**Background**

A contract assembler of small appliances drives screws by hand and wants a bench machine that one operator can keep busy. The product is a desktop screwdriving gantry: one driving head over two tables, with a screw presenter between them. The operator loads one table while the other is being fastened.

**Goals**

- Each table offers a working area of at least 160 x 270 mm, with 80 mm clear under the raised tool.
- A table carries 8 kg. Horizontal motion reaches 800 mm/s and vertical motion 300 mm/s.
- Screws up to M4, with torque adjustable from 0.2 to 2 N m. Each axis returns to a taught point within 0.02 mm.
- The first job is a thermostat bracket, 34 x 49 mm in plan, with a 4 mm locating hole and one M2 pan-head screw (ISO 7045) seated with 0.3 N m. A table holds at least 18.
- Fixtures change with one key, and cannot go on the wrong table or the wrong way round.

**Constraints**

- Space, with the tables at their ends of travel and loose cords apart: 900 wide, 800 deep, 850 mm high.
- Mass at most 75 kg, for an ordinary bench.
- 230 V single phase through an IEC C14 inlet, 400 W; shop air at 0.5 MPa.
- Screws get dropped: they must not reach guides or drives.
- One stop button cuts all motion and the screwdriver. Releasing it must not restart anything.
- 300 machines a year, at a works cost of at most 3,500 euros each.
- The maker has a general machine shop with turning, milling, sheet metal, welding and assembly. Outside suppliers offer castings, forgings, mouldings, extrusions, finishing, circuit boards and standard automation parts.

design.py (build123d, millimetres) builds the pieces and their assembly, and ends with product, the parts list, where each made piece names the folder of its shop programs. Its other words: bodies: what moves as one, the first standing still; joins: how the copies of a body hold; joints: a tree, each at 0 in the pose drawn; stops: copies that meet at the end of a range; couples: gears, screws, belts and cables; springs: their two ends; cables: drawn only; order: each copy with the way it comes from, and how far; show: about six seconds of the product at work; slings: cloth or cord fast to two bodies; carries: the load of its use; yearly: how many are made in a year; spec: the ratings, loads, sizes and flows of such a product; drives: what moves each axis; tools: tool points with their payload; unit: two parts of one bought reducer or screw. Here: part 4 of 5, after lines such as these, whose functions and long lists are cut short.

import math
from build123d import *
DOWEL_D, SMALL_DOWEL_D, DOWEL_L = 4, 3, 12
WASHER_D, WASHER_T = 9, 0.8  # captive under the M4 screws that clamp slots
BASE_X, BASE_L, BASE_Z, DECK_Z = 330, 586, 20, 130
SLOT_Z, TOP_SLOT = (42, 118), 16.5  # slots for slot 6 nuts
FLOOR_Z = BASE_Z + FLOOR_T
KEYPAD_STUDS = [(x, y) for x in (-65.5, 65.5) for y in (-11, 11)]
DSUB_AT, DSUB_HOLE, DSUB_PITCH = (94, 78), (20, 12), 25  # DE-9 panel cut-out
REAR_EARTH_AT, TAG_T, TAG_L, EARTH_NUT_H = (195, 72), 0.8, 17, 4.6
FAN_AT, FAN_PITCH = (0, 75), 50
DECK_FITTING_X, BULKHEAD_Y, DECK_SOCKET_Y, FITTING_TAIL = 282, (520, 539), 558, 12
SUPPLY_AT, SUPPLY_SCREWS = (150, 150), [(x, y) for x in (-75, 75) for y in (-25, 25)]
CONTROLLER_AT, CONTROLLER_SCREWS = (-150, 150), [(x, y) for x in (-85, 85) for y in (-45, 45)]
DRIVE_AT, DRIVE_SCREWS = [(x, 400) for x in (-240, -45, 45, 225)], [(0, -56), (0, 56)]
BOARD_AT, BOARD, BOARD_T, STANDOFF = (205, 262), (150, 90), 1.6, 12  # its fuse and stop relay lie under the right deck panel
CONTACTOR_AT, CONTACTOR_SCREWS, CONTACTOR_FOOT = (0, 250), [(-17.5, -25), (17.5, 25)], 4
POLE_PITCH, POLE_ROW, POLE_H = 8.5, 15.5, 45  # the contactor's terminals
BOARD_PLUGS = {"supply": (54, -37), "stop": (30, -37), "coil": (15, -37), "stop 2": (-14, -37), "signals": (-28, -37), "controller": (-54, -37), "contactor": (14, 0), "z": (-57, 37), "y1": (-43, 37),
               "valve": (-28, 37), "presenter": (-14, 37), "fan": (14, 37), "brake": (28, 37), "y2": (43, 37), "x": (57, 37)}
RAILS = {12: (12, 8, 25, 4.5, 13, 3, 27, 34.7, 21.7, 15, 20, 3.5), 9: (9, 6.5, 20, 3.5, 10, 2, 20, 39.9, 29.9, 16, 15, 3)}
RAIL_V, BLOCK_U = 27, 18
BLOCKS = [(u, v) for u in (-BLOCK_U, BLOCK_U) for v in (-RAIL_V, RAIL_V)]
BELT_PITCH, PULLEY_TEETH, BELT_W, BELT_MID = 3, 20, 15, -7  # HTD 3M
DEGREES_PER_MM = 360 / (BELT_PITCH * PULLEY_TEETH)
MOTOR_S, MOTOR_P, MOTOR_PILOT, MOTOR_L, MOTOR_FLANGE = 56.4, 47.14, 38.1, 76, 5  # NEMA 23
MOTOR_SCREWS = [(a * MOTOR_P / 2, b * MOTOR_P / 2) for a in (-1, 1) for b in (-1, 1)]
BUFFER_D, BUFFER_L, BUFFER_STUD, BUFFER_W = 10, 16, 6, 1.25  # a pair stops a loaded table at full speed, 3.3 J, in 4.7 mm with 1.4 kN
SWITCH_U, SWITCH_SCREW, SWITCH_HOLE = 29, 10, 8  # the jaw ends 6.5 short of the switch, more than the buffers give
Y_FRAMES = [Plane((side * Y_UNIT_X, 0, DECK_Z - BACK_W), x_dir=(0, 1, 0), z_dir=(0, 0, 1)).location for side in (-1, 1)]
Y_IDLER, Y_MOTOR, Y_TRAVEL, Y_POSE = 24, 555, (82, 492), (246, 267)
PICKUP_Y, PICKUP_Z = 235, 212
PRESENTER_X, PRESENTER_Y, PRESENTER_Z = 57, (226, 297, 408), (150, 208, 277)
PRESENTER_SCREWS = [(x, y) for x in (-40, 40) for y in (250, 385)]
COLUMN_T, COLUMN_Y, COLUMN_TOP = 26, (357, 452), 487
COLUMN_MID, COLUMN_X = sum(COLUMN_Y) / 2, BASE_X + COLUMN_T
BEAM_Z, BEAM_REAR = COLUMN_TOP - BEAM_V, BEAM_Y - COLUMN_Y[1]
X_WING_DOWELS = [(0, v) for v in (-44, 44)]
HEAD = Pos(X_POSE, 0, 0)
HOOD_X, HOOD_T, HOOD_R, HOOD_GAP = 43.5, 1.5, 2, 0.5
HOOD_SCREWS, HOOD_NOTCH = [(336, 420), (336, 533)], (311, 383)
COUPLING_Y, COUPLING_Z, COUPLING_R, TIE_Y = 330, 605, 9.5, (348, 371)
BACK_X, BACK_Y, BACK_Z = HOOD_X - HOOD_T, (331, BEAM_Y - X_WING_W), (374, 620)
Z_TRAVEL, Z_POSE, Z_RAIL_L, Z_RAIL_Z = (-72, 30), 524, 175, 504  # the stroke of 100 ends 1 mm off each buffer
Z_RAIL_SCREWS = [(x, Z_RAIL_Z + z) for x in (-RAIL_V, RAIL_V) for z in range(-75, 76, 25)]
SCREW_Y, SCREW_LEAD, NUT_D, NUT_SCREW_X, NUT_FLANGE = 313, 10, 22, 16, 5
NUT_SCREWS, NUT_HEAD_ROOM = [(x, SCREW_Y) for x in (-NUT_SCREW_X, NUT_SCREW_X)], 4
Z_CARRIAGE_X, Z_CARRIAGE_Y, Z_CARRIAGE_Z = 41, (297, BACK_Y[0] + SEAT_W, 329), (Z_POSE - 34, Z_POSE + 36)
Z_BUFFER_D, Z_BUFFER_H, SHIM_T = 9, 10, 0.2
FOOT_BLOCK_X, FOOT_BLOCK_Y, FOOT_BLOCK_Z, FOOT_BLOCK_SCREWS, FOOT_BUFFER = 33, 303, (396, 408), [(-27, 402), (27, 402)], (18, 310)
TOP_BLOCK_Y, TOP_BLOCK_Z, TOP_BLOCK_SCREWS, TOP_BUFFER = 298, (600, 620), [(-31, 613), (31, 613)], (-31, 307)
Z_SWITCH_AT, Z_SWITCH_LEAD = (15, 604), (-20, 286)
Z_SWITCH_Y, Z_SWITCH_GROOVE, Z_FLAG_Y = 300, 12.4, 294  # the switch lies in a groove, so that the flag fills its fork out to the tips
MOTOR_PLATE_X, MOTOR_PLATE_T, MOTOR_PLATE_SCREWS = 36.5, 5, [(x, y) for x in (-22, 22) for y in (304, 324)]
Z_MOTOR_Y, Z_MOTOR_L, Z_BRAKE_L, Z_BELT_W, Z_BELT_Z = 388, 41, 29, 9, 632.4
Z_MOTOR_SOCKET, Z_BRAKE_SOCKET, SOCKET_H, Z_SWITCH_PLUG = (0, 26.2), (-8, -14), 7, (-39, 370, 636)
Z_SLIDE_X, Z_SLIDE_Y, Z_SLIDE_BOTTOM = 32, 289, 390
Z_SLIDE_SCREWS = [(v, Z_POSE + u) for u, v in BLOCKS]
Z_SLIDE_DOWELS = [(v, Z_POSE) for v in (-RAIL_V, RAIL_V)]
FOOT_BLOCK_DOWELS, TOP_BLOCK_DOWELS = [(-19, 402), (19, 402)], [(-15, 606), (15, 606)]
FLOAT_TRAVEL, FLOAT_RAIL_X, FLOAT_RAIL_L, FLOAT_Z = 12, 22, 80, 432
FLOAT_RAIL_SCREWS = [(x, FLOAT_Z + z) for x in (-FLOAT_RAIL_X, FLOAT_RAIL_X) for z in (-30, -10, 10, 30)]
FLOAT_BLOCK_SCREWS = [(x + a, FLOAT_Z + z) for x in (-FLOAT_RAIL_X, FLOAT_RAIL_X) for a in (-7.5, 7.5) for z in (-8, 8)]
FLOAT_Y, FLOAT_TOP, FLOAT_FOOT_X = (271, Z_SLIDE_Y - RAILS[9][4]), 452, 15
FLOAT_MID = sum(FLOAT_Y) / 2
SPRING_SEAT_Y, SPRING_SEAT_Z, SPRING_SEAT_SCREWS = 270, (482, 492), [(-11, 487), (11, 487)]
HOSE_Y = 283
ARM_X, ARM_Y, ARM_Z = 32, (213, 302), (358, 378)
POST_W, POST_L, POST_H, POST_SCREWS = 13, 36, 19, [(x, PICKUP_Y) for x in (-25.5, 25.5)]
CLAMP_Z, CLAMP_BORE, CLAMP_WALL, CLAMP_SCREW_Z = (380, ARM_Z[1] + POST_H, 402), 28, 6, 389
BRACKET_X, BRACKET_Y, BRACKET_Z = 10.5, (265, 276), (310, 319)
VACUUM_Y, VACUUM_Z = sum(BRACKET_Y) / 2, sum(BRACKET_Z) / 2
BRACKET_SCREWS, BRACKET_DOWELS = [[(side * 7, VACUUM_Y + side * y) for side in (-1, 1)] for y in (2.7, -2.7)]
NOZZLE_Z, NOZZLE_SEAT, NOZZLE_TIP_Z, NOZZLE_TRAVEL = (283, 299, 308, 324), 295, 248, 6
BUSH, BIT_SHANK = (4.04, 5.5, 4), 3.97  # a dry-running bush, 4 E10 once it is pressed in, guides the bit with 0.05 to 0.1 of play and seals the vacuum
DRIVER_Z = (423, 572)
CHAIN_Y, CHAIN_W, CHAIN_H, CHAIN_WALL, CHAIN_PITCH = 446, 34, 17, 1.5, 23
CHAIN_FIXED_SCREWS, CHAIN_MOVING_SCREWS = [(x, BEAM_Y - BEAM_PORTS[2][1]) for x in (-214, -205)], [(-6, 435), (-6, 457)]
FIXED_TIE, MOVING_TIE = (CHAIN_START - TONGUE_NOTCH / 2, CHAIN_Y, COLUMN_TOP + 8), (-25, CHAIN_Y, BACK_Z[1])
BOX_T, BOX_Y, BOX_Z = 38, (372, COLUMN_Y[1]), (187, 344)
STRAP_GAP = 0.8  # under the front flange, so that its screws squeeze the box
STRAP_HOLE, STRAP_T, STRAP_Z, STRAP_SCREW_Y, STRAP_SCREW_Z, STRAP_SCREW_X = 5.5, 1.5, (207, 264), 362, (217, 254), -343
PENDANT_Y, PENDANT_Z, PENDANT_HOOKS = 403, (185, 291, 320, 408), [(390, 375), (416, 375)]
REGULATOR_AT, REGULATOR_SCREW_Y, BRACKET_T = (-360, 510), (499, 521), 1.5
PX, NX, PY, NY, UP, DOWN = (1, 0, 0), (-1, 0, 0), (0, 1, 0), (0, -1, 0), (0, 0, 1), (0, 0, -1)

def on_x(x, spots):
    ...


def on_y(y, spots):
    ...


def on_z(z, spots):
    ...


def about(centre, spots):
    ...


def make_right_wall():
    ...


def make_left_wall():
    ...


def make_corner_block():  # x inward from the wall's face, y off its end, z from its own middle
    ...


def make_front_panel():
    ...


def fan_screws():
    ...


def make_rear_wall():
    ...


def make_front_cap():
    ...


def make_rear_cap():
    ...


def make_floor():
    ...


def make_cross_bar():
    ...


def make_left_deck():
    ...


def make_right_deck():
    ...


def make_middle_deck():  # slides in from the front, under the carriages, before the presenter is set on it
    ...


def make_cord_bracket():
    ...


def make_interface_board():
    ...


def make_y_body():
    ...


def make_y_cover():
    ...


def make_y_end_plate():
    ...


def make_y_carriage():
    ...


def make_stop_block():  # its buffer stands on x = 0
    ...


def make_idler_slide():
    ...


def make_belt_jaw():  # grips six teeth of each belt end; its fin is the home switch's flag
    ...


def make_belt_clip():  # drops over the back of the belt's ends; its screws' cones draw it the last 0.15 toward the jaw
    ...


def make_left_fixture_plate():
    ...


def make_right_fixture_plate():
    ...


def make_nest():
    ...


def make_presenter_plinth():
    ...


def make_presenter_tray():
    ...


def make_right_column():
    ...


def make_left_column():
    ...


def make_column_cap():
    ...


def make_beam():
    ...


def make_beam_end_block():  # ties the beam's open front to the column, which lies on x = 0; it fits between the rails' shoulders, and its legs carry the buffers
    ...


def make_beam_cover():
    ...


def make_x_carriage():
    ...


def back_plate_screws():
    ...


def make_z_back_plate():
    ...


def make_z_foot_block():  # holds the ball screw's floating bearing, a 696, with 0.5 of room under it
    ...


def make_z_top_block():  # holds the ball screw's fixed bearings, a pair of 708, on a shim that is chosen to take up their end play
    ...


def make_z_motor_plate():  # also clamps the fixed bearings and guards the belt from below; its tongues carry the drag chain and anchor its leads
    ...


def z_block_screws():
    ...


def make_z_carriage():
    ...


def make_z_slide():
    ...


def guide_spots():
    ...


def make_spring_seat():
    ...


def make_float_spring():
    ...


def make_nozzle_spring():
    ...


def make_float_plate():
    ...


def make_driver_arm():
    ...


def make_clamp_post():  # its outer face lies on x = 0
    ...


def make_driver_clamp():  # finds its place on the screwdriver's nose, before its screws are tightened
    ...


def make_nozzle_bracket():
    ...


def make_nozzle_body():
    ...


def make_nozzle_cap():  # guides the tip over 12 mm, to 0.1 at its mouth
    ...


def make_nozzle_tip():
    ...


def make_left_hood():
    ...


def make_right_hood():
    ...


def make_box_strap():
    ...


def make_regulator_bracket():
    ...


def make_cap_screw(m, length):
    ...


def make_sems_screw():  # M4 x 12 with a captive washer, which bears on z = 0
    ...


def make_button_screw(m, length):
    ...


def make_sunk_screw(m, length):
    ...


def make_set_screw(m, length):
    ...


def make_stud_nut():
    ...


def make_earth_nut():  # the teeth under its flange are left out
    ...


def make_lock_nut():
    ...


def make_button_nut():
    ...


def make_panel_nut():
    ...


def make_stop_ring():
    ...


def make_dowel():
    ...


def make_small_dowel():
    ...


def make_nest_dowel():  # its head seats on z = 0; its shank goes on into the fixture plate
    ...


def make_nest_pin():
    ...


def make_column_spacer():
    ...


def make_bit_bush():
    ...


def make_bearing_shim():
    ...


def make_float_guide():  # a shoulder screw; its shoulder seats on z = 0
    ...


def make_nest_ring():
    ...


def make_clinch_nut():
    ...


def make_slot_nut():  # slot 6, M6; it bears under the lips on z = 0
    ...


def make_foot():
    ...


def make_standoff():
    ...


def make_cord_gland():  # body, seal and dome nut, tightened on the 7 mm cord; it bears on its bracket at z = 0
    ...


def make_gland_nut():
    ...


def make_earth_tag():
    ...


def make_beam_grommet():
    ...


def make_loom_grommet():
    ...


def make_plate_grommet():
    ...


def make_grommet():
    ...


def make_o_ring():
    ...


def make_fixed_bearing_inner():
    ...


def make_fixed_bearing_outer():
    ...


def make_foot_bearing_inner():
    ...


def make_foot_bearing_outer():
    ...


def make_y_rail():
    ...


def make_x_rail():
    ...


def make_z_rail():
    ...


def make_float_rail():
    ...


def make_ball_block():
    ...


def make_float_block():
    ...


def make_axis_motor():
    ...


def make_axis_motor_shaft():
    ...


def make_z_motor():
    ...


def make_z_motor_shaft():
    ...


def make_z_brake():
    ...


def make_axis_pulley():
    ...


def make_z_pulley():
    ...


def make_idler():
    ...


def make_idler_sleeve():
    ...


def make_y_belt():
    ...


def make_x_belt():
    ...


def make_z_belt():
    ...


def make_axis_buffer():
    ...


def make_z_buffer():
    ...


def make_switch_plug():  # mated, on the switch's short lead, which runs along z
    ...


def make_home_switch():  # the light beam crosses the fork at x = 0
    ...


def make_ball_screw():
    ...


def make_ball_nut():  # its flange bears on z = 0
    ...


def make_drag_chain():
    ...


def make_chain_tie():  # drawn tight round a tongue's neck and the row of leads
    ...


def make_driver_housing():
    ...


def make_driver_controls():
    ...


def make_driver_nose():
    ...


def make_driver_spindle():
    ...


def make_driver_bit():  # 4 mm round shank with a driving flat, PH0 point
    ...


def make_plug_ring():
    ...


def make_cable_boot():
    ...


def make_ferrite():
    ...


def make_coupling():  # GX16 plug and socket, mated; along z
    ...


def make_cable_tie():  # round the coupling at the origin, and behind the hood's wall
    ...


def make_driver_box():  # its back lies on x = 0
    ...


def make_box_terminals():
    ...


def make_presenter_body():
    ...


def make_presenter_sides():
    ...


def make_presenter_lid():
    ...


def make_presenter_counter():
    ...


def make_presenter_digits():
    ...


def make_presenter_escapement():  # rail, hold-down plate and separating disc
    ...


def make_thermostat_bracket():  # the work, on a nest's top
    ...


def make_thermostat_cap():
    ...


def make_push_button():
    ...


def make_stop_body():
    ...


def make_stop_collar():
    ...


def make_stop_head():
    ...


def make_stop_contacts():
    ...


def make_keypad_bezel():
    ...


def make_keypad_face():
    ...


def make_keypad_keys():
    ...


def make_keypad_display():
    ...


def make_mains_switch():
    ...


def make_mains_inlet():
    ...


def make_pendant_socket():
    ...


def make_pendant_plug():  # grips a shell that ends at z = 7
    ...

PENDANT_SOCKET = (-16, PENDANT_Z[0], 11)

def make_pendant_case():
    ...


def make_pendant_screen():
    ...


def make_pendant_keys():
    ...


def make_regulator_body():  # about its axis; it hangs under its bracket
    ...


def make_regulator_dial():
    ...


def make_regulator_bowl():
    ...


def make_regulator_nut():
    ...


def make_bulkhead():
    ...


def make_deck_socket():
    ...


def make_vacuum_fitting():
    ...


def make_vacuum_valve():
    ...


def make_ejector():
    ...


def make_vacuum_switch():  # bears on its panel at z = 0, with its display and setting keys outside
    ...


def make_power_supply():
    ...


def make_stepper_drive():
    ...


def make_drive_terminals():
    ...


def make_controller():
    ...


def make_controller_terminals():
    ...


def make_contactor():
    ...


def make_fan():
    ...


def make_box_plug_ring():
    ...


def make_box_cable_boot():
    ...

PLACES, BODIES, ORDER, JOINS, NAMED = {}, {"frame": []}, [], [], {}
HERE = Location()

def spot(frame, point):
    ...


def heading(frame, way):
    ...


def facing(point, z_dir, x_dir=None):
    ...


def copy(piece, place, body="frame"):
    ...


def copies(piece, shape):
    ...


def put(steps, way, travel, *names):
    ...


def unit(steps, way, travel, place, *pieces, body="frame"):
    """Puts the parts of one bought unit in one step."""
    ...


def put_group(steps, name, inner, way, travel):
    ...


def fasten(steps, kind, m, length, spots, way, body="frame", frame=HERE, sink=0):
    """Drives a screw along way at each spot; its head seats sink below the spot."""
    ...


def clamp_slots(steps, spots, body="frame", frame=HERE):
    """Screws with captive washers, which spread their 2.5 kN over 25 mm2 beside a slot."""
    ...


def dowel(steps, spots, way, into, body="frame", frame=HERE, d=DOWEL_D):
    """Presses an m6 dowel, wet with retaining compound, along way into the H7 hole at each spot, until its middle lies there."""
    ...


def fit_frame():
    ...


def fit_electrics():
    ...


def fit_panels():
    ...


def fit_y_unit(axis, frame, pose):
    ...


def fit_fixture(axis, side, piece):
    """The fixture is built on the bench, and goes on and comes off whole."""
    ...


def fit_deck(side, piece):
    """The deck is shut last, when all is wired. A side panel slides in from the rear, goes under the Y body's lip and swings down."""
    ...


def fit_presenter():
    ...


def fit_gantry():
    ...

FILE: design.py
def fit_z_axis(head):
    def upright(x, y, z):  # rails and blocks: along z, facing the front
        return HEAD * facing((x, y, z), NY, UP)

    def on_screw(z, turn=0):
        return HEAD * Pos(0, SCREW_Y, z) * Rot(0, 0, turn)

    steps, front, top = [], BACK_Y[0], TOP_BLOCK_Z[1]
    plate = put(head, NY, 20, copy("Z back plate", HEAD, "x"))
    put(head, NY, 20, *[copy("Z rail", upright(x, front, Z_RAIL_Z), "x") for x in (-RAIL_V, RAIL_V)])
    fasten(head, "Cap", 3, 8, on_y(front - 3.5, Z_RAIL_SCREWS), PY, "x", HEAD)
    put(head, UP, 160, *[copy("Ball block", upright(v, front, Z_POSE + u), "z") for u, v in BLOCKS])
    carriage = put(head, NY, 20, copy("Z carriage", HEAD, "z"))
    dowel(head, on_y(front, FOOT_BLOCK_DOWELS), PY, plate, "x", HEAD)
    put(steps, UP, 10, copy("Z foot block", HEAD, "x"))
    place = on_screw(FOOT_BLOCK_Z[1] - 5)
    put(steps, UP, 10, copy("Foot bearing outer", place, "x"), copy("Foot bearing inner", place, "z screw"))
    put(steps, UP, 10, copy("Z buffer", HEAD * Pos(*FOOT_BUFFER, FOOT_BLOCK_Z[1]), "x"))
    put_group(head, "foot block", steps, NY, 30)
    fasten(head, "Cap", 4, 30, on_y(FOOT_BLOCK_Y, FOOT_BLOCK_SCREWS), PY, "x", HEAD, 5)
    put(head, UP, 240, copy("Ball screw", on_screw(0, -90), "z screw"), copy("Ball nut", on_screw(Z_CARRIAGE_Z[1]), "z"))
    fasten(head, "Cap", 4, 10, on_z(Z_CARRIAGE_Z[1] + NUT_FLANGE, NUT_SCREWS), DOWN, "z", HEAD)
    steps = []
    put(steps, UP, 10, copy("Z top block", HEAD, "x"))
    put(steps, DOWN, 10, copy("Z buffer", HEAD * facing((*TOP_BUFFER, TOP_BLOCK_Z[0]), DOWN), "x"))
    put(steps, NY, 10, copy("Home switch", HEAD * facing((Z_SWITCH_AT[0], Z_SWITCH_Y, Z_SWITCH_AT[1]), NY, DOWN), "x"))
    fasten(steps, "Button", 3, 6, [(Z_SWITCH_AT[0], Z_SWITCH_Y - 2, Z_SWITCH_AT[1] + SWITCH_SCREW)], PY, "x", HEAD)
    put_group(head, "top block", steps, UP, 60)
    dowel(head, on_y(front, TOP_BLOCK_DOWELS), NY, plate, "x", HEAD)
    fasten(head, "Cap", 5, 40, on_y(TOP_BLOCK_Y, TOP_BLOCK_SCREWS), PY, "x", HEAD)
    put(head, UP, 40, copy("Bearing shim", on_screw(top - 14 - SHIM_T), "x"))
    for z in (top - 14, top - 7):
        put(head, UP, 40, copy("Fixed bearing outer", on_screw(z), "x"), copy("Fixed bearing inner", on_screw(z), "z screw"))
    put(head, UP, 30, copy("Lock nut", on_screw(top), "z screw"))
    JOINS.append(["Foot bearing inner-1", "Ball screw-1", "press"])
    fasten(head, "Cap", 3, 20, on_y(Z_CARRIAGE_Y[0], z_block_screws()), PY, "z", HEAD, 4)  # only now, when the nut has set the carriage on the screw's line
    steps, motor = [], HEAD * Pos(0, Z_MOTOR_Y, top) * Rot(0, 0, 90)
    put(steps, UP, 10, copy("Z motor plate", HEAD * Pos(0, 0, top), "x"))
    unit(steps, UP, 10, HEAD * Pos(*Z_SWITCH_LEAD, top + MOTOR_PLATE_T), "Plate grommet", body="x")
    put(steps, DOWN, 30, copy("Z motor", motor, "x"), copy("Z brake", motor, "x"), copy("Z motor shaft", motor, "z rotor"))
    clamp_slots(steps, on_z(top + MOTOR_PLATE_T, about((0, Z_MOTOR_Y), MOTOR_SCREWS)), "x", HEAD)
    put_group(head, "z motor", steps, UP, 100)
    fasten(head, "Cap", 4, 12, on_z(top + MOTOR_PLATE_T, MOTOR_PLATE_SCREWS), DOWN, "x", HEAD)
    for y, turn, body in ((SCREW_Y, -90, "z screw"), (Z_MOTOR_Y, 90, "z rotor")):
        place = HEAD * Pos(0, y, Z_BELT_Z) * Rot(0, 0, turn)
        put(head, UP, 20, copy("Z pulley", place, body))
        fasten(head, "Set", 4, 4, [(6.675, 0, 0)], NX, body, place)
    head.append({"put": [copy("Z belt", on_screw(Z_BELT_Z, 90), "x")], "in_place": "wound"})  # over the flanges, with the motor slid toward the screw; it is then drawn back and clamped
    dowel(head, on_y(Z_CARRIAGE_Y[0], Z_SLIDE_DOWELS), PY, carriage, "z", HEAD)
    put(head, NY, 20, copy("Z slide", HEAD, "z"))
    fasten(head, "Cap", 4, 16, on_y(Z_SLIDE_Y, Z_SLIDE_SCREWS), PY, "z", HEAD)
    put(head, NY, 20, *[copy("Float rail", upright(x, Z_SLIDE_Y, FLOAT_Z), "z") for x in (-FLOAT_RAIL_X, FLOAT_RAIL_X)])
    fasten(head, "Cap", 3, 8, on_y(Z_SLIDE_Y - 3, FLOAT_RAIL_SCREWS), PY, "z", HEAD)
    put(head, DOWN, 80, *[copy("Float block", upright(x, Z_SLIDE_Y, FLOAT_Z), "float") for x in (-FLOAT_RAIL_X, FLOAT_RAIL_X)])
    steps = []
    put(steps, UP, 10, copy("Spring seat", HEAD, "z"))
    for z, way in zip(SPRING_SEAT_Z, (DOWN, UP)):
        put(steps, way, 10, copy("Vacuum fitting", HEAD * facing((0, HOSE_Y, z), way), "z"))
    put_group(head, "spring seat", steps, NY, 30)
    fasten(head, "Cap", 4, 25, on_y(SPRING_SEAT_Y, SPRING_SEAT_SCREWS), PY, "z", HEAD)
    put(head, NY, 20, copy("Float plate", HEAD, "float"))
    fasten(head, "Cap", 3, 6, on_y(FLOAT_Y[0], FLOAT_BLOCK_SCREWS), PY, "float", HEAD, 4.5)
    put(head, NY, 20, *[copy("Float spring", HEAD * Pos(*at, FLOAT_TOP), "z") for at in guide_spots()])
    put(head, UP, 55, *[copy("Float guide", HEAD * Pos(*at, FLOAT_TOP), "float") for at in guide_spots()])


TOOL = HEAD * Pos(0, PICKUP_Y, 0)
COUPLING_X = -HOOD_X - COUPLING_R
CHAIN_TIES = {"frame": facing(FIXED_TIE, PX, PY), "x": HEAD * facing(MOVING_TIE, NX, PY)}
DRIVER_FERRITE, PENDANT_FERRITE = ((-19, 236, 669), (0.66, 0, -0.75)), ((367, 367, 30), (0, -0.5, -1))


def fit_arm(head):
    steps, nozzle = [], []
    put(steps, UP, 10, copy("Driver arm", HEAD, "float"))
    put(steps, DOWN, 10, copy("O ring", HEAD * Pos(0, VACUUM_Y, ARM_Z[0] + 0.4), "float"))
    bracket = put(nozzle, UP, 10, copy("Nozzle bracket", HEAD, "float"))
    dowel(nozzle, on_z(ARM_Z[0], BRACKET_DOWELS), DOWN, bracket, "float", HEAD, SMALL_DOWEL_D)
    fasten(nozzle, "Set", 5, 5, [(0, PICKUP_Y - BRACKET_X, VACUUM_Z)], PY, "float", HEAD)
    body = put(nozzle, DOWN, 30, copy("Nozzle body", TOOL, "float"))
    put(nozzle, UP, 45, copy("Lock nut", TOOL * Pos(0, 0, BRACKET_Z[1]), "float"))
    JOINS.append([put(nozzle, UP, 45, copy("Bit bush", TOOL * Pos(0, 0, NOZZLE_Z[3] - BUSH[2]), "float")), body, "press"])
    put(nozzle, DOWN, 30, copy("Nozzle spring", TOOL * Pos(0, 0, NOZZLE_SEAT + 2), "float"))
    put(nozzle, DOWN, 30, copy("Nozzle tip", TOOL, "nozzle"))
    put(nozzle, DOWN, 60, copy("Nozzle cap", TOOL, "float"))
    put_group(steps, "nozzle", nozzle, DOWN, 20)
    fasten(steps, "Cap", 3, 20, on_z(ARM_Z[1], BRACKET_SCREWS), DOWN, "float", HEAD, 7)
    put(steps, UP, 15, copy("Vacuum fitting", HEAD * Pos(0, VACUUM_Y, ARM_Z[1]), "float"))
    put_group(head, "arm", steps, NY, 100)
    fasten(head, "Cap", 4, 30, [(x, FLOAT_MID, ARM_Z[0]) for x in (-FLOAT_FOOT_X, FLOAT_FOOT_X)], UP, "float", HEAD)


def fit_head():
    """The head is built on the bench, hung on the X carriage's dowels and plugged in; hood and screwdriver follow."""
    steps = []
    fit_z_axis(steps)
    fit_arm(steps)
    dowel(ORDER, on_y(BACK_Y[1], about((0, BEAM_Z), X_WING_DOWELS)), PY, NAMED["x"]["carriage"], "x", HEAD)
    put_group(ORDER, "head", steps, NY, 150)
    fasten(ORDER, "Cap", 4, 16, on_y(BACK_Y[0], back_plate_screws()), PY, "x", HEAD, 4.5)
    put(ORDER, UP, 20, copy("Switch plug", HEAD * facing(Z_SWITCH_PLUG, NY, UP), "x"))
    steps = []
    left = put(steps, UP, 10, copy("Left hood", HEAD, "x"))
    JOINS.append([put(steps, PX, 20, copy("Right hood", HEAD, "x")), left, "weld"])
    put_group(ORDER, "hood", steps, UP, 280)
    for side in (-1, 1):
        fasten(ORDER, "Button", 3, 8, on_x(side * HOOD_X, HOOD_SCREWS), (-side, 0, 0), "x", HEAD)
    put(ORDER, UP, 25, *[copy("Clamp post", TOOL * Rot(0, 0, turn) * Pos(ARM_X, 0, ARM_Z[1]), "float") for turn in (0, 180)])
    put(ORDER, UP, 30, copy("Driver clamp", HEAD, "float"))
    plug = TOOL * Pos(0, 0, DRIVER_Z[1])
    put(ORDER, UP, 400, *[copy(piece, TOOL, "float") for piece in ("Driver housing", "Driver controls", "Driver nose")], copy("Plug ring", plug, "float"),
        copy("Cable boot", plug * Pos(0, 0, 7), "float"), copy("Driver spindle", TOOL, "spindle"), copy("Driver bit", TOOL, "spindle"))
    fasten(ORDER, "Set", 6, 6, [(0, -CLAMP_BORE / 2 - 5.99, CLAMP_SCREW_Z)], PY, "float", TOOL)
    fasten(ORDER, "Cap", 4, 30, on_z(CLAMP_Z[2], POST_SCREWS), DOWN, "float", HEAD)
    put(ORDER, UP, 30, copy("Ferrite", HEAD * facing(*DRIVER_FERRITE), "float"))
    coupling = put(ORDER, NX, 20, copy("Coupling", HEAD * facing((COUPLING_X, COUPLING_Y, COUPLING_Z), PY), "x"))
    for y in TIE_Y:
        tie = copy("Cable tie", HEAD * facing((COUPLING_X, y, COUPLING_Z), PY, PX), "x")
        ORDER.append({"put": [tie], "in_place": "tied"})
        JOINS.extend([[tie, coupling, "tie"], [tie, left, "tie"]])
    chain = put(ORDER, PY, 50, copy("Drag chain", HERE))
    fasten(ORDER, "Button", 3, 6, on_z(COLUMN_TOP + CHAIN_WALL, CHAIN_FIXED_SCREWS), DOWN)
    fasten(ORDER, "Button", 3, 6, on_z(BACK_Z[1] - CHAIN_WALL, CHAIN_MOVING_SCREWS), UP, "x", HEAD)
    for body, tongue in (("frame", chain), ("x", "Z motor plate-1")):  # drawn tight once the leads lie free in the middle of the bend
        tie = copy("Chain tie", CHAIN_TIES[body], body)
        ORDER.append({"put": [tie], "in_place": "tied"})
        JOINS.append([tie, tongue, "tie"])


BOX = Pos(-COLUMN_X, sum(BOX_Y) / 2, 0)
PENDANT = facing((COLUMN_X, PENDANT_Y, 0), PX, PY)


def fit_accessories():
    plug = BOX * Pos(-26, 0, BOX_Z[1] + 2)
    box = put(ORDER, NX, 50, copy("Driver box", BOX), copy("Box terminals", BOX), copy("Box plug ring", plug), copy("Box cable boot", plug * Pos(0, 0, 7)))
    JOINS.append([put(ORDER, NX, 70, copy("Box strap", HERE)), box, "clamp"])
    fasten(ORDER, "Button", 4, 8, [(-COLUMN_X - STRAP_GAP - STRAP_T, STRAP_SCREW_Y, z) for z in STRAP_SCREW_Z], PX)
    fasten(ORDER, "Button", 4, 8, [(STRAP_SCREW_X, BOX_Y[1] + STRAP_T, z) for z in STRAP_SCREW_Z], NY)
    put(ORDER, NX, 20, copy("Regulator bracket", HERE))
    fasten(ORDER, "Cap", 6, 10, [(-BASE_X - BRACKET_T, y, SLOT_Z[1]) for y in REGULATOR_SCREW_Y], PX)
    place = Pos(*REGULATOR_AT, 0)
    unit(ORDER, DOWN, 60, place, "Regulator body", "Regulator dial", "Regulator bowl")
    unit(ORDER, UP, 60, place * Pos(0, 0, DECK_Z), "Regulator nut")
    hook = fasten(ORDER, "Button", 4, 10, on_x(COLUMN_X, PENDANT_HOOKS), NX, sink=-2)
    ORDER.append({"put": [copy(piece, PENDANT) for piece in ("Pendant case", "Pendant screen", "Pendant keys")], "path": [[0, 0, 10], [30, 0, 0]]})
    JOINS.append(["Pendant case-1", hook, "rests"])
    # The plugs hold by their contacts and by jack screws, whose threads are left out
    JOINS.append([put(ORDER, DOWN, 20, copy("Pendant plug", PENDANT * facing(PENDANT_SOCKET, NY, PX) * Pos(0, 0, -3))), "Pendant case-1", "press"])
    JOINS.append([put(ORDER, PX, 20, copy("Pendant plug", facing((BASE_X, *DSUB_AT), PX, PY))), "Pendant socket-1", "press"])
    put(ORDER, PX, 30, copy("Ferrite", facing(*PENDANT_FERRITE)))


fit_frame()
fit_electrics()
fit_panels()
fit_y_unit("y1", Y_FRAMES[0], Y_POSE[0])
fit_y_unit("y2", Y_FRAMES[1], Y_POSE[1])
fit_gantry()
fit_head()
fit_accessories()
fit_deck(0, "Middle deck")
fit_presenter()
fit_deck(-1, "Left deck")
fit_deck(1, "Right deck")
fit_fixture("y1", -1, "Left fixture plate")
fit_fixture("y2", 1, "Right fixture plate")

if __name__ == "__main__":
    assembly = Compound(children=[
        *copies("Floor", make_floor()),  # Floor
        *copies("Clinch nut", make_clinch_nut()),  # Clinch nut
        *copies("Loom grommet", make_loom_grommet()),  # Loom grommet
        *copies("Foot", make_foot()),  # Foot
        *copies("Cap screw M6x16", make_cap_screw(6, 16)),  # Cap screw M6x16
        *copies("Right wall", make_right_wall()),  # Right wall
        *copies("Left wall", make_left_wall()),  # Left wall
        *copies("Button screw M4x8", make_button_screw(4, 8)),  # Button screw M4x8
        *copies("Dowel", make_dowel()),  # Dowel
        *copies("Grommet", make_grommet()),  # Grommet
        *copies("Slot nut", make_slot_nut()),  # Slot nut
        *copies("Corner block", make_corner_block()),  # Corner block
        *copies("Cap screw M5x20", make_cap_screw(5, 20)),  # Cap screw M5x20
        *copies("Power supply", make_power_supply()),  # Power supply
        *copies("Button screw M4x6", make_button_screw(4, 6)),  # Button screw M4x6
        *copies("Controller", make_controller()),  # Controller
        *copies("Controller terminals", make_controller_terminals()),  # Controller terminals
        *copies("Stepper drive", make_stepper_drive()),  # Stepper drive
        *copies("Drive terminals", make_drive_terminals()),  # Drive terminals
        *copies("Standoff", make_standoff()),  # Standoff
        *copies("Button screw M3x8", make_button_screw(3, 8)),  # Button screw M3x8
        *copies("Interface board", make_interface_board()),  # Interface board
        *copies("Button screw M3x6", make_button_screw(3, 6)),  # Button screw M3x6
        *copies("Vacuum valve", make_vacuum_valve()),  # Vacuum valve
        *copies("Cap screw M3x20", make_cap_screw(3, 20)),  # Cap screw M3x20
        *copies("Ejector", make_ejector()),  # Ejector
        *copies("Cap screw M3x16", make_cap_screw(3, 16)),  # Cap screw M3x16
        *copies("Contactor", make_contactor()),  # Contactor
        *copies("Button screw M4x20", make_button_screw(4, 20)),  # Button screw M4x20
        *copies("Earth nut", make_earth_nut()),  # Earth nut
        *copies("Earth tag", make_earth_tag()),  # Earth tag
        *copies("Cord bracket", make_cord_bracket()),  # Cord bracket
        *copies("Cord gland", make_cord_gland()),  # Cord gland
        *copies("Gland nut", make_gland_nut()),  # Gland nut
        *copies("Mains switch", make_mains_switch()),  # Mains switch
        *copies("Pendant socket", make_pendant_socket()),  # Pendant socket
        *copies("Button screw M3x5", make_button_screw(3, 5)),  # Button screw M3x5
        *copies("Front panel", make_front_panel()),  # Front panel
        *copies("Push button", make_push_button()),  # Push button
        *copies("Button nut", make_button_nut()),  # Button nut
        *copies("Stop body", make_stop_body()),  # Stop body
        *copies("Stop collar", make_stop_collar()),  # Stop collar
        *copies("Stop head", make_stop_head()),  # Stop head
        *copies("Stop ring", make_stop_ring()),  # Stop ring
        *copies("Stop contacts", make_stop_contacts()),  # Stop contacts
        *copies("Keypad bezel", make_keypad_bezel()),  # Keypad bezel
        *copies("Keypad face", make_keypad_face()),  # Keypad face
        *copies("Keypad keys", make_keypad_keys()),  # Keypad keys
        *copies("Keypad display", make_keypad_display()),  # Keypad display
        *copies("Stud nut", make_stud_nut()),  # Stud nut
        *copies("Rear wall", make_rear_wall()),  # Rear wall
        *copies("Fan", make_fan()),  # Fan
        *copies("Button screw M4x12", make_button_screw(4, 12)),  # Button screw M4x12
        *copies("Mains inlet", make_mains_inlet()),  # Mains inlet
        *copies("Vacuum switch", make_vacuum_switch()),  # Vacuum switch
        *copies("Front cap", make_front_cap()),  # Front cap
        *copies("Rear cap", make_rear_cap()),  # Rear cap
        *copies("Cross bar", make_cross_bar()),  # Cross bar
        *copies("Y body", make_y_body()),  # Y body
        *copies("Idler slide", make_idler_slide()),  # Idler slide
        *copies("Sems screw", make_sems_screw()),  # Sems screw
        *copies("Axis motor", make_axis_motor()),  # Axis motor
        *copies("Axis motor shaft", make_axis_motor_shaft()),  # Axis motor shaft
        *copies("Cap screw M4x12", make_cap_screw(4, 12)),  # Cap screw M4x12
        *copies("Axis pulley", make_axis_pulley()),  # Axis pulley
        *copies("Set screw M4x4", make_set_screw(4, 4)),  # Set screw M4x4
        *copies("Idler", make_idler()),  # Idler
        *copies("Idler sleeve", make_idler_sleeve()),  # Idler sleeve
        *copies("Cap screw M5x30", make_cap_screw(5, 30)),  # Cap screw M5x30
        *copies("Y rail", make_y_rail()),  # Y rail
        *copies("Cap screw M3x8", make_cap_screw(3, 8)),  # Cap screw M3x8
        *copies("Ball block", make_ball_block()),  # Ball block
        *copies("Switch plug", make_switch_plug()),  # Switch plug
        *copies("Home switch", make_home_switch()),  # Home switch
        *copies("Y belt", make_y_belt()),  # Y belt
        *copies("Belt jaw", make_belt_jaw()),  # Belt jaw
        *copies("Belt clip", make_belt_clip()),  # Belt clip
        *copies("Sunk screw M3x8", make_sunk_screw(3, 8)),  # Sunk screw M3x8
        *copies("Y carriage", make_y_carriage()),  # Y carriage
        *copies("Cap screw M3x6", make_cap_screw(3, 6)),  # Cap screw M3x6
        *copies("Sunk screw M3x12", make_sunk_screw(3, 12)),  # Sunk screw M3x12
        *copies("Stop block", make_stop_block()),  # Stop block
        *copies("Axis buffer", make_axis_buffer()),  # Axis buffer
        *copies("Cap screw M4x16", make_cap_screw(4, 16)),  # Cap screw M4x16
        *copies("Y end plate", make_y_end_plate()),  # Y end plate
        *copies("Y cover", make_y_cover()),  # Y cover
        *copies("Beam", make_beam()),  # Beam
        *copies("Beam grommet", make_beam_grommet()),  # Beam grommet
        *copies("X rail", make_x_rail()),  # X rail
        *copies("X belt", make_x_belt()),  # X belt
        *copies("X carriage", make_x_carriage()),  # X carriage
        *copies("Beam end block", make_beam_end_block()),  # Beam end block
        *copies("Cap screw M4x30", make_cap_screw(4, 30)),  # Cap screw M4x30
        *copies("Left column", make_left_column()),  # Left column
        *copies("Cap screw M6x12", make_cap_screw(6, 12)),  # Cap screw M6x12
        *copies("Right column", make_right_column()),  # Right column
        *copies("Column spacer", make_column_spacer()),  # Column spacer
        *copies("Column cap", make_column_cap()),  # Column cap
        *copies("Beam cover", make_beam_cover()),  # Beam cover
        *copies("Sunk screw M4x16", make_sunk_screw(4, 16)),  # Sunk screw M4x16
        *copies("Z back plate", make_z_back_plate()),  # Z back plate
        *copies("Z rail", make_z_rail()),  # Z rail
        *copies("Z carriage", make_z_carriage()),  # Z carriage
        *copies("Z foot block", make_z_foot_block()),  # Z foot block
        *copies("Foot bearing outer", make_foot_bearing_outer()),  # Foot bearing outer
        *copies("Foot bearing inner", make_foot_bearing_inner()),  # Foot bearing inner
        *copies("Z buffer", make_z_buffer()),  # Z buffer
        *copies("Ball screw", make_ball_screw()),  # Ball screw
        *copies("Ball nut", make_ball_nut()),  # Ball nut
        *copies("Cap screw M4x10", make_cap_screw(4, 10)),  # Cap screw M4x10
        *copies("Z top block", make_z_top_block()),  # Z top block
        *copies("Cap screw M5x40", make_cap_screw(5, 40)),  # Cap screw M5x40
        *copies("Bearing shim", make_bearing_shim()),  # Bearing shim
        *copies("Fixed bearing outer", make_fixed_bearing_outer()),  # Fixed bearing outer
        *copies("Fixed bearing inner", make_fixed_bearing_inner()),  # Fixed bearing inner
        *copies("Lock nut", make_lock_nut()),  # Lock nut
        *copies("Z motor plate", make_z_motor_plate()),  # Z motor plate
        *copies("Plate grommet", make_plate_grommet()),  # Plate grommet
        *copies("Z motor", make_z_motor()),  # Z motor
        *copies("Z brake", make_z_brake()),  # Z brake
        *copies("Z motor shaft", make_z_motor_shaft()),  # Z motor shaft
        *copies("Z pulley", make_z_pulley()),  # Z pulley
        *copies("Z belt", make_z_belt()),  # Z belt
        *copies("Z slide", make_z_slide()),  # Z slide
        *copies("Float rail", make_float_rail()),  # Float rail
        *copies("Float block", make_float_block()),  # Float block
        *copies("Spring seat", make_spring_seat()),  # Spring seat
        *copies("Vacuum fitting", make_vacuum_fitting()),  # Vacuum fitting
        *copies("Cap screw M4x25", make_cap_screw(4, 25)),  # Cap screw M4x25
        *copies("Float plate", make_float_plate()),  # Float plate
        *copies("Float spring", make_float_spring()),  # Float spring
        *copies("Float guide", make_float_guide()),  # Float guide
        *copies("Driver arm", make_driver_arm()),  # Driver arm
        *copies("O ring", make_o_ring()),  # O ring
        *copies("Nozzle bracket", make_nozzle_bracket()),  # Nozzle bracket
        *copies("Small dowel", make_small_dowel()),  # Small dowel
        *copies("Set screw M5x5", make_set_screw(5, 5)),  # Set screw M5x5
        *copies("Nozzle body", make_nozzle_body()),  # Nozzle body
        *copies("Bit bush", make_bit_bush()),  # Bit bush
        *copies("Nozzle spring", make_nozzle_spring()),  # Nozzle spring
        *copies("Nozzle tip", make_nozzle_tip()),  # Nozzle tip
        *copies("Nozzle cap", make_nozzle_cap()),  # Nozzle cap
        *copies("Left hood", make_left_hood()),  # Left hood
        *copies("Right hood", make_right_hood()),  # Right hood
        *copies("Clamp post", make_clamp_post()),  # Clamp post
        *copies("Driver clamp", make_driver_clamp()),  # Driver clamp
        *copies("Driver housing", make_driver_housing()),  # Driver housing
        *copies("Driver controls", make_driver_controls()),  # Driver controls
        *copies("Driver nose", make_driver_nose()),  # Driver nose
        *copies("Plug ring", make_plug_ring()),  # Plug ring
        *copies("Cable boot", make_cable_boot()),  # Cable boot
        *copies("Driver spindle", make_driver_spindle()),  # Driver spindle
        *copies("Driver bit", make_driver_bit()),  # Driver bit
        *copies("Set screw M6x6", make_set_screw(6, 6)),  # Set screw M6x6
        *copies("Ferrite", make_ferrite()),  # Ferrite
        *copies("Coupling", make_coupling()),  # Coupling
        *copies("Cable tie", make_cable_tie()),  # Cable tie
        *copies("Drag chain", make_drag_chain()),  # Drag chain
        *copies("Chain tie", make_chain_tie()),  # Chain tie
        *copies("Driver box", make_driver_box()),  # Driver box
        *copies("Box terminals", make_box_terminals()),  # Box terminals
        *copies("Box plug ring", make_box_plug_ring()),  # Box plug ring
        *copies("Box cable boot", make_box_cable_boot()),  # Box cable boot
        *copies("Box strap", make_box_strap()),  # Box strap
        *copies("Regulator bracket", make_regulator_bracket()),  # Regulator bracket
        *copies("Cap screw M6x10", make_cap_screw(6, 10)),  # Cap screw M6x10
        *copies("Regulator body", make_regulator_body()),  # Regulator body
        *copies("Regulator dial", make_regulator_dial()),  # Regulator dial
        *copies("Regulator bowl", make_regulator_bowl()),  # Regulator bowl
        *copies("Regulator nut", make_regulator_nut()),  # Regulator nut
        *copies("Button screw M4x10", make_button_screw(4, 10)),  # Button screw M4x10
        *copies("Pendant case", make_pendant_case()),  # Pendant case
        *copies("Pendant screen", make_pendant_screen()),  # Pendant screen
        *copies("Pendant keys", make_pendant_keys()),  # Pendant keys
        *copies("Pendant plug", make_pendant_plug()),  # Pendant plug
        *copies("Middle deck", make_middle_deck()),  # Middle deck
        *copies("Sunk screw M3x10", make_sunk_screw(3, 10)),  # Sunk screw M3x10
        *copies("Presenter plinth", make_presenter_plinth()),  # Presenter plinth
        *copies("Presenter tray", make_presenter_tray()),  # Presenter tray
        *copies("Presenter body", make_presenter_body()),  # Presenter body
        *copies("Presenter sides", make_presenter_sides()),  # Presenter sides
        *copies("Presenter lid", make_presenter_lid()),  # Presenter lid
        *copies("Presenter counter", make_presenter_counter()),  # Presenter counter
        *copies("Presenter digits", make_presenter_digits()),  # Presenter digits
        *copies("Presenter escapement", make_presenter_escapement()),  # Presenter escapement
        *copies("Left deck", make_left_deck()),  # Left deck
        *copies("Bulkhead", make_bulkhead()),  # Bulkhead
        *copies("Deck socket", make_deck_socket()),  # Deck socket
        *copies("Panel nut", make_panel_nut()),  # Panel nut
        *copies("Right deck", make_right_deck()),  # Right deck
        *copies("Left fixture plate", make_left_fixture_plate()),  # Left fixture plate
        *copies("Nest", make_nest()),  # Nest
        *copies("Nest dowel", make_nest_dowel()),  # Nest dowel
        *copies("Nest pin", make_nest_pin()),  # Nest pin
        *copies("Nest ring", make_nest_ring()),  # Nest ring
        *copies("Sunk screw M4x25", make_sunk_screw(4, 25)),  # Sunk screw M4x25
        *copies("Thermostat bracket", make_thermostat_bracket()),  # Thermostat bracket
        *copies("Thermostat cap", make_thermostat_cap()),  # Thermostat cap
        *copies("Right fixture plate", make_right_fixture_plate()),  # Right fixture plate
    ])

# ---------------------------------------------------------------- the product

PROFILE, PLATE, STAINLESS, PHENOLIC = "aluminium 6063-T6", "aluminium 6061-T6", "stainless steel 304", "phenolic laminate"
SATIN, BLACK, BLUE, GREEN = "anodised aluminium", "#1c1d20 plastic", "#3f83d4 plastic", "#4f9e5f plastic"
MADE = {
    (PROFILE, SATIN): ["Right wall", "Left wall", "Front panel", "Rear wall", "Y body", "Y cover", "Right column", "Left column", "Beam", "Beam cover"],
    (PROFILE, "aluminium"): ["Belt clip"],
    (PLATE, SATIN): ["Y carriage", "X carriage"],
    (PLATE, "aluminium"): ["Corner block", "Cross bar", "Idler slide", "Belt jaw", "Stop block", "Presenter plinth", "Presenter tray", "Beam end block", "Z back plate", "Z foot block", "Z top block",
                           "Z carriage", "Z slide", "Spring seat", "Float plate", "Driver arm", "Clamp post", "Nozzle bracket", "Z motor plate"],
    (PLATE, "#1c1d20 paint"): ["Driver clamp"],
    ("aluminium 5052-H32", SATIN): ["Left deck", "Middle deck", "Right deck"],
    (STAINLESS, "stainless steel"): ["Front cap", "Rear cap", "Y end plate", "Column cap", "Box strap", "Regulator bracket", "Cord bracket"],
    ("steel DC01", "zinc steel"): ["Floor"],
    ("steel DC01", "#94979b paint"): ["Left hood", "Right hood"],
    (PHENOLIC, "#cf701f plastic"): ["Left fixture plate", "Right fixture plate", "Nest"],
    ("stainless steel 303", "stainless steel"): ["Nozzle body", "Nozzle tip"],
    ("brass C360", "nickel"): ["Nozzle cap"],
    ("spring steel", "steel"): ["Float spring", "Nozzle spring"],
    ("FR4", "green plastic"): ["Interface board"],
}
STANDARD = {"Cap": "ISO4762", "Button": "ISO7380", "Sunk": "ISO10642", "Set": "ISO4026"}


def thread(male, d, pitch, spots, way, length):
    return [{"male": male, "d": d, "pitch": pitch, "from": list(at), "to": [a + length * b for a, b in zip(at, way)]} for at in spots]


def bought(name, parts, **more):
    """The pieces of one bought unit: piece: (material, finish, grams, threads if any)."""
    return {piece: {"bought": name, "material": material, "finish": finish, "grams": grams, **({"threads": threads[0]} if threads else {}), **more}
            for piece, (material, finish, grams, *threads) in parts.items()}


def block_threads(size):
    top, *_, along, across, deep = RAILS[size][4:]
    return thread(False, 3, 0.5, [(a * along / 2, b * across / 2, top) for a in (-1, 1) for b in (-1, 1)], DOWN, deep)


ORIGIN = [(0, 0, 0)]
PIECES = {
    **{piece: {"folder": piece.lower().replace(" ", "_"), "material": material, "finish": finish} for (material, finish), names in MADE.items() for piece in names},
    **{piece: {"bought": f"{STANDARD[piece.split()[0]]} {piece.split()[2]}", "finish": "stainless steel"} for piece in PLACES if piece.split()[0] in STANDARD and " screw M" in piece},
    "Stud nut": {"bought": "ISO4032 M3"},
    "Lock nut": {"bought": "ISO4035 M8x1"},
    "Clinch nut": {"bought": "CLINCH M6"},
    "Dowel": {"bought": f"ISO2338 {DOWEL_D}x{DOWEL_L}"},
    "Small dowel": {"bought": f"ISO2338 {SMALL_DOWEL_D}x{DOWEL_L}"},
    "O ring": {"bought": "ORING 5.2x1"},
    "Foot bearing inner": {"bought": "BEARING 696"},
    "Foot bearing outer": {"bought": "BEARING 696"},
    **bought("angular contact ball bearing 708, 8 x 22 x 7", {"Fixed bearing inner": ("bearing steel", "steel", 3.5), "Fixed bearing outer": ("bearing steel", "steel", 8.5)}),
    **bought("shim ring 16 x 22 x 0.2, steel, DIN 988", {"Bearing shim": ("steel", "steel", 0.3)}),
    **bought("moulded plain bush 4 x 5.5 x 4, self-lubricating POM, ISO 3547 sizes, bore E10 in an H7 seat", {"Bit bush": ("POM", "#d9cf8e plastic", 0.06)}),
    **bought("serrated flange nut M4, class 8, zinc plated", {"Earth nut": ("steel, class 8", "zinc steel", 1.46, thread(False, 4, 0.7, ORIGIN, UP, EARTH_NUT_H))}),
    **bought("socket cap screw M4 x 12 with captive washer 9 x 0.8 (sems)", {"Sems screw": ("stainless steel", "stainless steel", 2.4, thread(True, 4, 0.7, ORIGIN, DOWN, 12 - WASHER_T))}),
    **bought("shouldered locating pin, tapered head 3.8 x 2.5, press-fit shank 3.05 x 14, hardened", {"Nest dowel": ("stainless steel 440C", "steel", 1)}),
    **bought("slotted spring pin ISO 8752 2 x 8, heavy duty", {"Nest pin": ("spring steel", "steel", 0.12)}),
    **bought("shoulder screw 5 x 40, M4, 12.9", {"Float guide": ("alloy steel 12.9", "blackened steel", 8.7, thread(True, 4, 0.7, [(0, 0, -2)], DOWN, 6))}),
    **bought("steel spacer 7 x 4.3, 18 long", {"Column spacer": ("steel", "zinc steel", 3.4)}),
    **bought("countersunk washer M4, 14 across", {"Nest ring": ("stainless steel", "stainless steel", 2.3)}),
    **bought("T-slot nut for profile, slot 6, M6", {"Slot nut": ("steel", "zinc steel", 6, thread(False, 6, 1, [(0, 0, 0.9)], DOWN, 5.9))}),
    **bought("rubber foot 38 x 20, screw hole M6, 36 kg", {"Foot": ("rubber", "black rubber", 24)}),
    **bought("hexagon standoff M3 x 12, female-female, 5.5 across flats, brass", {
        "Standoff": ("brass", "brass", 2.11, thread(False, 3, 0.5, ORIGIN, UP, 6) + thread(False, 3, 0.5, [(0, 0, STANDOFF)], DOWN, 6))}),

    **bought("nylon cable gland M16 x 1.5 with dome nut, for a 7 mm cord", {"Cord gland": ("PA6", "#b9bcbf plastic", 6.4, thread(True, 16, 1.5, ORIGIN, DOWN, 7))}),
    **bought("gland locknut M16 x 1.5, nylon", {"Gland nut": ("PA6", "#b9bcbf plastic", 1.3, thread(False, 16, 1.5, ORIGIN, UP, 5))}),
    **bought("ring terminal M4 for the earth wire", {"Earth tag": ("copper", "tin", 1.2)}),
    **bought("rubber grommet 18 x 14 for a 2.5 mm wall", {"Beam grommet": ("rubber", "black rubber", 0.9)}),
    **bought("rubber grommet 18 x 14 for a 3 mm wall", {"Loom grommet": ("rubber", "black rubber", 1)}),
    **bought("rubber grommet 12 x 8 for a 5 mm wall", {"Plate grommet": ("rubber", "black rubber", 0.7)}),
    **bought("rubber grommet 12 x 8 for a 3 mm wall", {"Grommet": ("rubber", "black rubber", 0.6)}),
    **bought("profile rail and carriage miniature 12, standard, rail cut to length, 2.84 kN", {
        "Y rail": ("bearing steel", "ground steel", 325), "X rail": ("bearing steel", "ground steel", 390), "Z rail": ("bearing steel", "ground steel", 114),
        "Ball block": ("bearing steel", "ground steel", 34, block_threads(12))}),
    **bought("profile rail and carriage miniature 9, long, 80 long, 2.55 kN", {"Float rail": ("bearing steel", "ground steel", 30), "Float block": ("bearing steel", "ground steel", 26, block_threads(9))}),
    **bought("NEMA stepper motor 23, 56 x 76, D shaft 8, 1.9 N m, 2.8 A", {"Axis motor": ("steel", "black paint", 1080), "Axis motor shaft": ("steel", "steel", 16)}),
    **bought("NEMA stepper motor 23, 56 x 41, D shaft 6.35, flange tapped M4, 0.55 N m, 2.8 A, with 24 V power-off brake 0.5 N m and keyed sockets", {
        "Z motor": ("steel", "black paint", 480, thread(False, 4, 0.7, on_z(0, MOTOR_SCREWS), DOWN, MOTOR_FLANGE)), "Z brake": ("steel", "black paint", 200), "Z motor shaft": ("steel", "steel", 10)}),
    **bought("timing pulley HTD 3M, 20 teeth, 15 mm belt, bore 8", {"Axis pulley": ("aluminium", "aluminium", 10, thread(False, 4, 0.7, [(4, 0, 0)], PX, 4))}),
    **bought("timing pulley HTD 3M, 20 teeth, 9 mm belt, bore 6.35", {"Z pulley": ("aluminium", "aluminium", 7.5, thread(False, 4, 0.7, [(3.2, 0, 0)], PX, 4.7))}),
    **bought("toothed idler HTD 3M, 20 teeth, 15 mm belt, on two ball bearings, bore 5", {"Idler": ("aluminium", "aluminium", 12), "Idler sleeve": ("steel", "steel", 4)}),
    **bought("timing belt HTD 3M, 15 wide, cut 1122 long", {"Y belt": ("rubber", "black rubber", 40)}, flexible=True),
    **bought("timing belt HTD 3M, 15 wide, cut 1266 long", {"X belt": ("rubber", "black rubber", 45)}, flexible=True),
    **bought("timing belt HTD 3M, 9 wide, endless, 210 long", {"Z belt": ("rubber", "black rubber", 4.5)}, flexible=True),
    **bought("polyurethane stop 10 x 16, 90 Shore A, with M4 stud", {"Axis buffer": ("TPU", "#c8a23c plastic", 2.4, thread(True, 4, 0.7, ORIGIN, DOWN, BUFFER_STUD))}),
    **bought("polyurethane stop 9 x 10 with M4 stud", {"Z buffer": ("TPU", "#c8a23c plastic", 1.3, thread(True, 4, 0.7, ORIGIN, DOWN, 4))}),
    **bought("slotted optical switch 24 V, NPN, 4 mm gap", {"Home switch": ("PBT", BLACK, 1.5)}),
    **bought("keyed wire-to-wire plug and socket, 3 poles, 1.5 mm pitch", {"Switch plug": ("PA6", "white plastic", 0.5)}),
    **bought("ball screw and nut 12 x 10, thread 195 long, ends machined", {
        "Ball screw": ("bearing steel", "ground steel", 172, thread(True, 8, 1, [(0, 0, TOP_BLOCK_Z[1])], UP, 5.5)), "Ball nut": ("bearing steel", "ground steel", 85)}),
    **bought("drag chain 14 x 31, closed, R58, 32 links, fixed end with tie tongue", {"Drag chain": ("PA6", "#202124 plastic", 150)}, flexible=True),
    **bought("electric screwdriver: brushless gear motor 30 V 50 W, 1000 rpm, clutch 0.2 to 2 N m, with lead and 4 mm bit", {
        "Driver housing": ("ABS", "#6f9ce0 plastic", 390), "Driver controls": ("ABS", BLACK, 5), "Driver nose": ("aluminium", BLACK, 95), "Plug ring": ("brass", "nickel", 9),
        "Cable boot": ("PVC", BLACK, 7), "Driver spindle": ("steel", "steel", 35), "Driver bit": ("tool steel", "steel", 11)}),
    **bought("screwdriver control box, 230 V to 30 V 60 W, with start and clutch signals", {
        "Driver box": ("ABS", "#232529 plastic", 480), "Box terminals": ("PA6", GREEN, 8), "Box plug ring": ("brass", "nickel", 9), "Box cable boot": ("PVC", BLACK, 7)}),
    **bought("ferrite sleeve moulded on a 7 mm lead", {"Ferrite": ("ferrite", BLACK, 18)}),
    **bought("GX16-6 in-line coupling", {"Coupling": ("zinc", "nickel", 40)}),
    **bought("cable tie 3.6 mm", {"Cable tie": ("PA6", BLACK, 0.3)}, flexible=True),
    **bought("cable tie 3.6 mm, 140 long, nylon, 180 N", {"Chain tie": ("PA6", BLACK, 0.3)}, flexible=True),  # its ratchet head is left out
    **bought("rotary-disc screw presenter 15 V 1 A, with counter and ready signal", {
        "Presenter body": ("steel", "#d6d6d9 paint", 1950, thread(False, 4, 0.7, on_z(PRESENTER_Z[0], PRESENTER_SCREWS), UP, 8)), "Presenter sides": ("steel", "#17181a paint", 380),
        "Presenter lid": ("acrylic", "#5a5652 plastic", 18), "Presenter counter": ("ABS", "#2a4fb0 plastic", 4), "Presenter digits": ("acrylic", "#3a3c40 plastic", 0.6),
        "Presenter escapement": ("stainless steel", "stainless steel", 120)}),
    **bought("thermostat on its bracket, the work", {"Thermostat bracket": ("steel", "zinc steel", 22), "Thermostat cap": ("bakelite", BLACK, 3)}, prop=True),
    **bought("panel push button 19 mm, momentary, flush, two poles, 5 A", {"Push button": ("stainless steel", "stainless steel", 22, thread(True, 19, 1, ORIGIN, DOWN, 16))}),
    **bought("panel nut M19 x 1", {"Button nut": ("brass", "nickel", 3.3, thread(False, 19, 1, ORIGIN, UP, 3))}),
    **bought("panel nut M12 x 1", {"Panel nut": ("brass", "nickel", 1.2, thread(False, 12, 1, ORIGIN, UP, 2.5))}),
    **bought("mushroom stop switch 22 mm with metal collar, head 40, twist to release, two NC contacts 10 A", {
        "Stop body": ("PA6", BLACK, 14, thread(True, 22, 1.5, ORIGIN, DOWN, 18)), "Stop collar": ("aluminium", "aluminium", 8), "Stop head": ("PC", "#cf2a35 plastic", 10), "Stop contacts": ("PA6", BLACK, 26)}),
    **bought("fixing ring M22 x 1.5", {"Stop ring": ("PA6", BLACK, 2, thread(False, 22, 1.5, ORIGIN, UP, 6))}),
    **bought("membrane keypad with display 24 V, 144 x 47", {
        "Keypad bezel": ("ABS", "#8d7a5c paint", 95, thread(True, 3, 0.5, on_z(0, KEYPAD_STUDS), DOWN, 9)), "Keypad face": ("PET", "#25272d plastic", 6), "Keypad keys": ("PET", BLUE, 2),
        "Keypad display": ("glass", "#73827c plastic", 1.3)}),
    **bought("mains rocker switch, two poles, 16 A 250 V, snaps into 30.2 x 22.2 in a 3 mm wall", {"Mains switch": ("PA6", BLACK, 16)}),
    **bought("IEC appliance inlet C14, 10 A, with slow 4 A fuse, screwed", {"Mains inlet": ("PA6", BLACK, 22)}),
    **bought("D-sub panel socket DE-9", {"Pendant socket": ("steel", "nickel", 7)}),
    **bought("D-sub cable plug DE-9, moulded", {"Pendant plug": ("PVC", BLACK, 22)}),
    **bought("teach pendant 24 V 3 W with screen", {"Pendant case": ("ABS", BLACK, 460), "Pendant screen": ("glass", "#393a3c plastic", 11), "Pendant keys": ("PET", BLUE, 4)}),
    **bought("filter-regulator G1/4, 0.05 to 0.85 MPa, with gauge, 8 mm inlet and 6 mm outlet elbows", {
        "Regulator body": ("aluminium", "#17181a paint", 240, thread(True, 30, 1.5, [(0, 0, DECK_Z - BRACKET_T)], UP, 11)), "Regulator dial": ("aluminium", "white paint", 2.5), "Regulator bowl": ("PC", "clear", 9)}),
    **bought("regulator panel ring M30 x 1.5", {"Regulator nut": ("POM", "#b3202a plastic", 4, thread(False, 30, 1.5, ORIGIN, UP, 8))}),
    **bought("push-in bulkhead union, 4 mm tube, M12 x 1", {"Bulkhead": ("brass", "nickel", 15, thread(True, 12, 1, ORIGIN, DOWN, FITTING_TAIL))}),
    **bought("GX aviation connector, 12 mm panel socket, 4 pins", {"Deck socket": ("zinc", "nickel", 8, thread(True, 12, 1, ORIGIN, DOWN, FITTING_TAIL))}),
    **bought("miniature push-in fitting M5, 4 mm tube", {"Vacuum fitting": ("brass", "nickel", 3.5, thread(True, 5, 0.8, ORIGIN, DOWN, 4))}),
    **bought("pneumatic solenoid valve 3/2, G1/8, 24 V DC 3 W, with push-in fittings", {"Vacuum valve": ("aluminium", "aluminium", 130)}),
    **bought("vacuum ejector, 0.7 mm nozzle, -88 kPa, with silencer", {"Ejector": ("PBT", BLACK, 25)}),
    **bought("vacuum switch 24 V with filter, 0 to -100 kPa", {"Vacuum switch": ("PBT", "#d8d8d4 plastic", 45)}),
    **bought("enclosed power supply 24 V 350 W, 14.6 A, 215 x 115 x 30", {"Power supply": ("aluminium", "aluminium", 760, thread(False, 4, 0.7, on_z(0, SUPPLY_SCREWS), UP, 4))}),
    **bought("stepper driver module 20 to 50 V, 4.2 A peak, microstepping, with screw terminals", {"Stepper drive": ("aluminium", "#1c1d20 paint", 260), "Drive terminals": ("PA6", GREEN, 14)}),
    **bought("four-axis motion controller 24 V 8 W, 16 inputs, 8 outputs", {"Controller": ("steel", "#3b3e44 paint", 520), "Controller terminals": ("PA6", GREEN, 32)}),
    **bought("mini contactor, four NO poles 20 A 230 V, coil 24 V DC 3 W with suppressor", {"Contactor": ("PA6", "#4a4d52 plastic", 225)}),
    **bought("axial fan 60 x 60 x 25, 24 V 2 W, 38 m3/h", {"Fan": ("PBT", BLACK, 55, thread(False, 4, 0.7, [(x - FAN_AT[0], z - FAN_AT[1], 0) for x, z in fan_screws()], UP, 12))}),
}
NOZZLE_THREAD = [(0, 0, NOZZLE_Z[1])]
PIECES["Nozzle body"]["threads"] = thread(False, 14, 1, NOZZLE_THREAD, UP, 5) + thread(True, 8, 1, [(0, 0, NOZZLE_Z[3])], DOWN, 4.8)
PIECES["Nozzle cap"]["threads"] = thread(True, 14, 1, [(0, 0, NOZZLE_Z[1] + 1.5)], UP, 3.5)

JOINTS, COUPLES, STOPS, DRIVES = [], [], [], []
for axis in ("y1", "y2", "x"):
    parts = NAMED[axis]
    frame, normal = parts["frame"], heading(parts["frame"], UP)
    JOINTS += [{"name": axis, "type": "slide", "on": "frame", "moves": axis, "at": spot(frame, (parts["pose"], 0, 0)), "axis": heading(frame, PX), "range": parts["range"]},
               {"name": f"{axis} rotor", "type": "hinge", "on": "frame", "moves": f"{axis} rotor", "at": spot(frame, (parts["motor_u"], 0, BELT_MID)), "axis": normal},
               {"name": f"{axis} idler", "type": "hinge", "on": "frame", "moves": f"{axis} idler", "at": spot(frame, (parts["idler_u"], 0, BELT_MID)), "axis": normal}]
    COUPLES += [{"follows": f"{axis} rotor", "drive": axis, "ratio": -DEGREES_PER_MM, "between": [parts["pulley"], parts["jaw"]], "belt": parts["belt"]},
                {"follows": f"{axis} idler", "drive": f"{axis} rotor", "ratio": 1, "between": [parts["idler"], parts["pulley"]], "belt": parts["belt"]}]
    STOPS += [{"joint": axis, "at": end, "between": [parts["carriage"], buffer]} for end, buffer in zip(parts["range"], parts["buffers"])]
    DRIVES.append({"joint": axis, "by": parts["motor"], "rated": 60, "peak": 150, "speed": 800})  # on a 9.55 mm radius: 0.6 N m at 800 rpm and 24 V, 1.45 N m when slow


def laid(d, corners, body="frame", frame=HERE):
    """A cable laid straight from corner to corner, with bends of just over three diameters' radius."""
    points = [Vector(spot(frame, corner)) for corner in corners]
    ways = [(b - a).normalized() for a, b in zip(points, points[1:])]
    through = [(points[0], ways[0])]
    for corner, before, after in zip(points[1:], ways, ways[1:]):
        lead = 3.2 * d * math.tan(math.radians(before.get_angle(after)) / 2)
        through += [(corner - before * lead, before), (corner + after * lead, after)]
    return [[body, tuple(at), tuple(way)] for at, way in through + [(points[-1], ways[-1])]]


def hung(first, corners, last, body="frame", frame=HERE):
    """A cable that hangs free through these points; first and last are its directions at the ends."""
    points = [Vector(spot(frame, corner)) for corner in corners]
    ways = [Vector(first)] + [(b - a).normalized() + (c - b).normalized() for a, b, c in zip(points, points[1:], points[2:])] + [Vector(last)]
    return [[body, tuple(at), tuple(way.normalized())] for at, way in zip(points, ways)]


def sleeved(ferrite, body="frame", frame=HERE):
    """Straight through a ferrite."""
    place = frame * facing(*ferrite)
    return [[body, spot(place, (0, 0, z)), heading(place, UP)] for z in (-17, 17)]


def cable(d, finish, *runs):
    CABLES.append({"d": d, "finish": finish, "through": [point for run in runs for point in run]})


def bridge(d, finish, start, end, high, *between):
    """From one screw terminal up, across at that height and down into another."""
    cable(d, finish, laid(d, [start, (*start[:2], high), *on_z(high, between), (*end[:2], high), end]))


def down_to(end, high):
    return [(*end[:2], high), end]


def on_board(plug):
    return (*about(BOARD_AT, [BOARD_PLUGS[plug]])[0], FLOOR_Z + STANDOFF + BOARD_T + 10)


def on_drive(axis, y):
    return (*about(DRIVE_AT[("z", "y1", "y2", "x").index(axis)], [(31.5, y)])[0], FLOOR_Z + 14)


def on_controller(side, pole):
    return (*about(CONTROLLER_AT, [(side * 73.5, 5 * (pole - 6.5))])[0], FLOOR_Z + 14)


def on_supply(pole):
    return (*about(SUPPLY_AT, [(99, 9.5 * pole)])[0], FLOOR_Z + 18.5)


def on_contactor(row, pole):
    """Row -1 is the line side. Poles -2 and -1 feed the screwdriver's box, 0 holds the coil in, 1 feeds the drives, and 2 is the coil."""
    return (*about(CONTACTOR_AT, [(POLE_PITCH * pole, POLE_ROW * row)])[0], FLOOR_Z + POLE_H - 2)
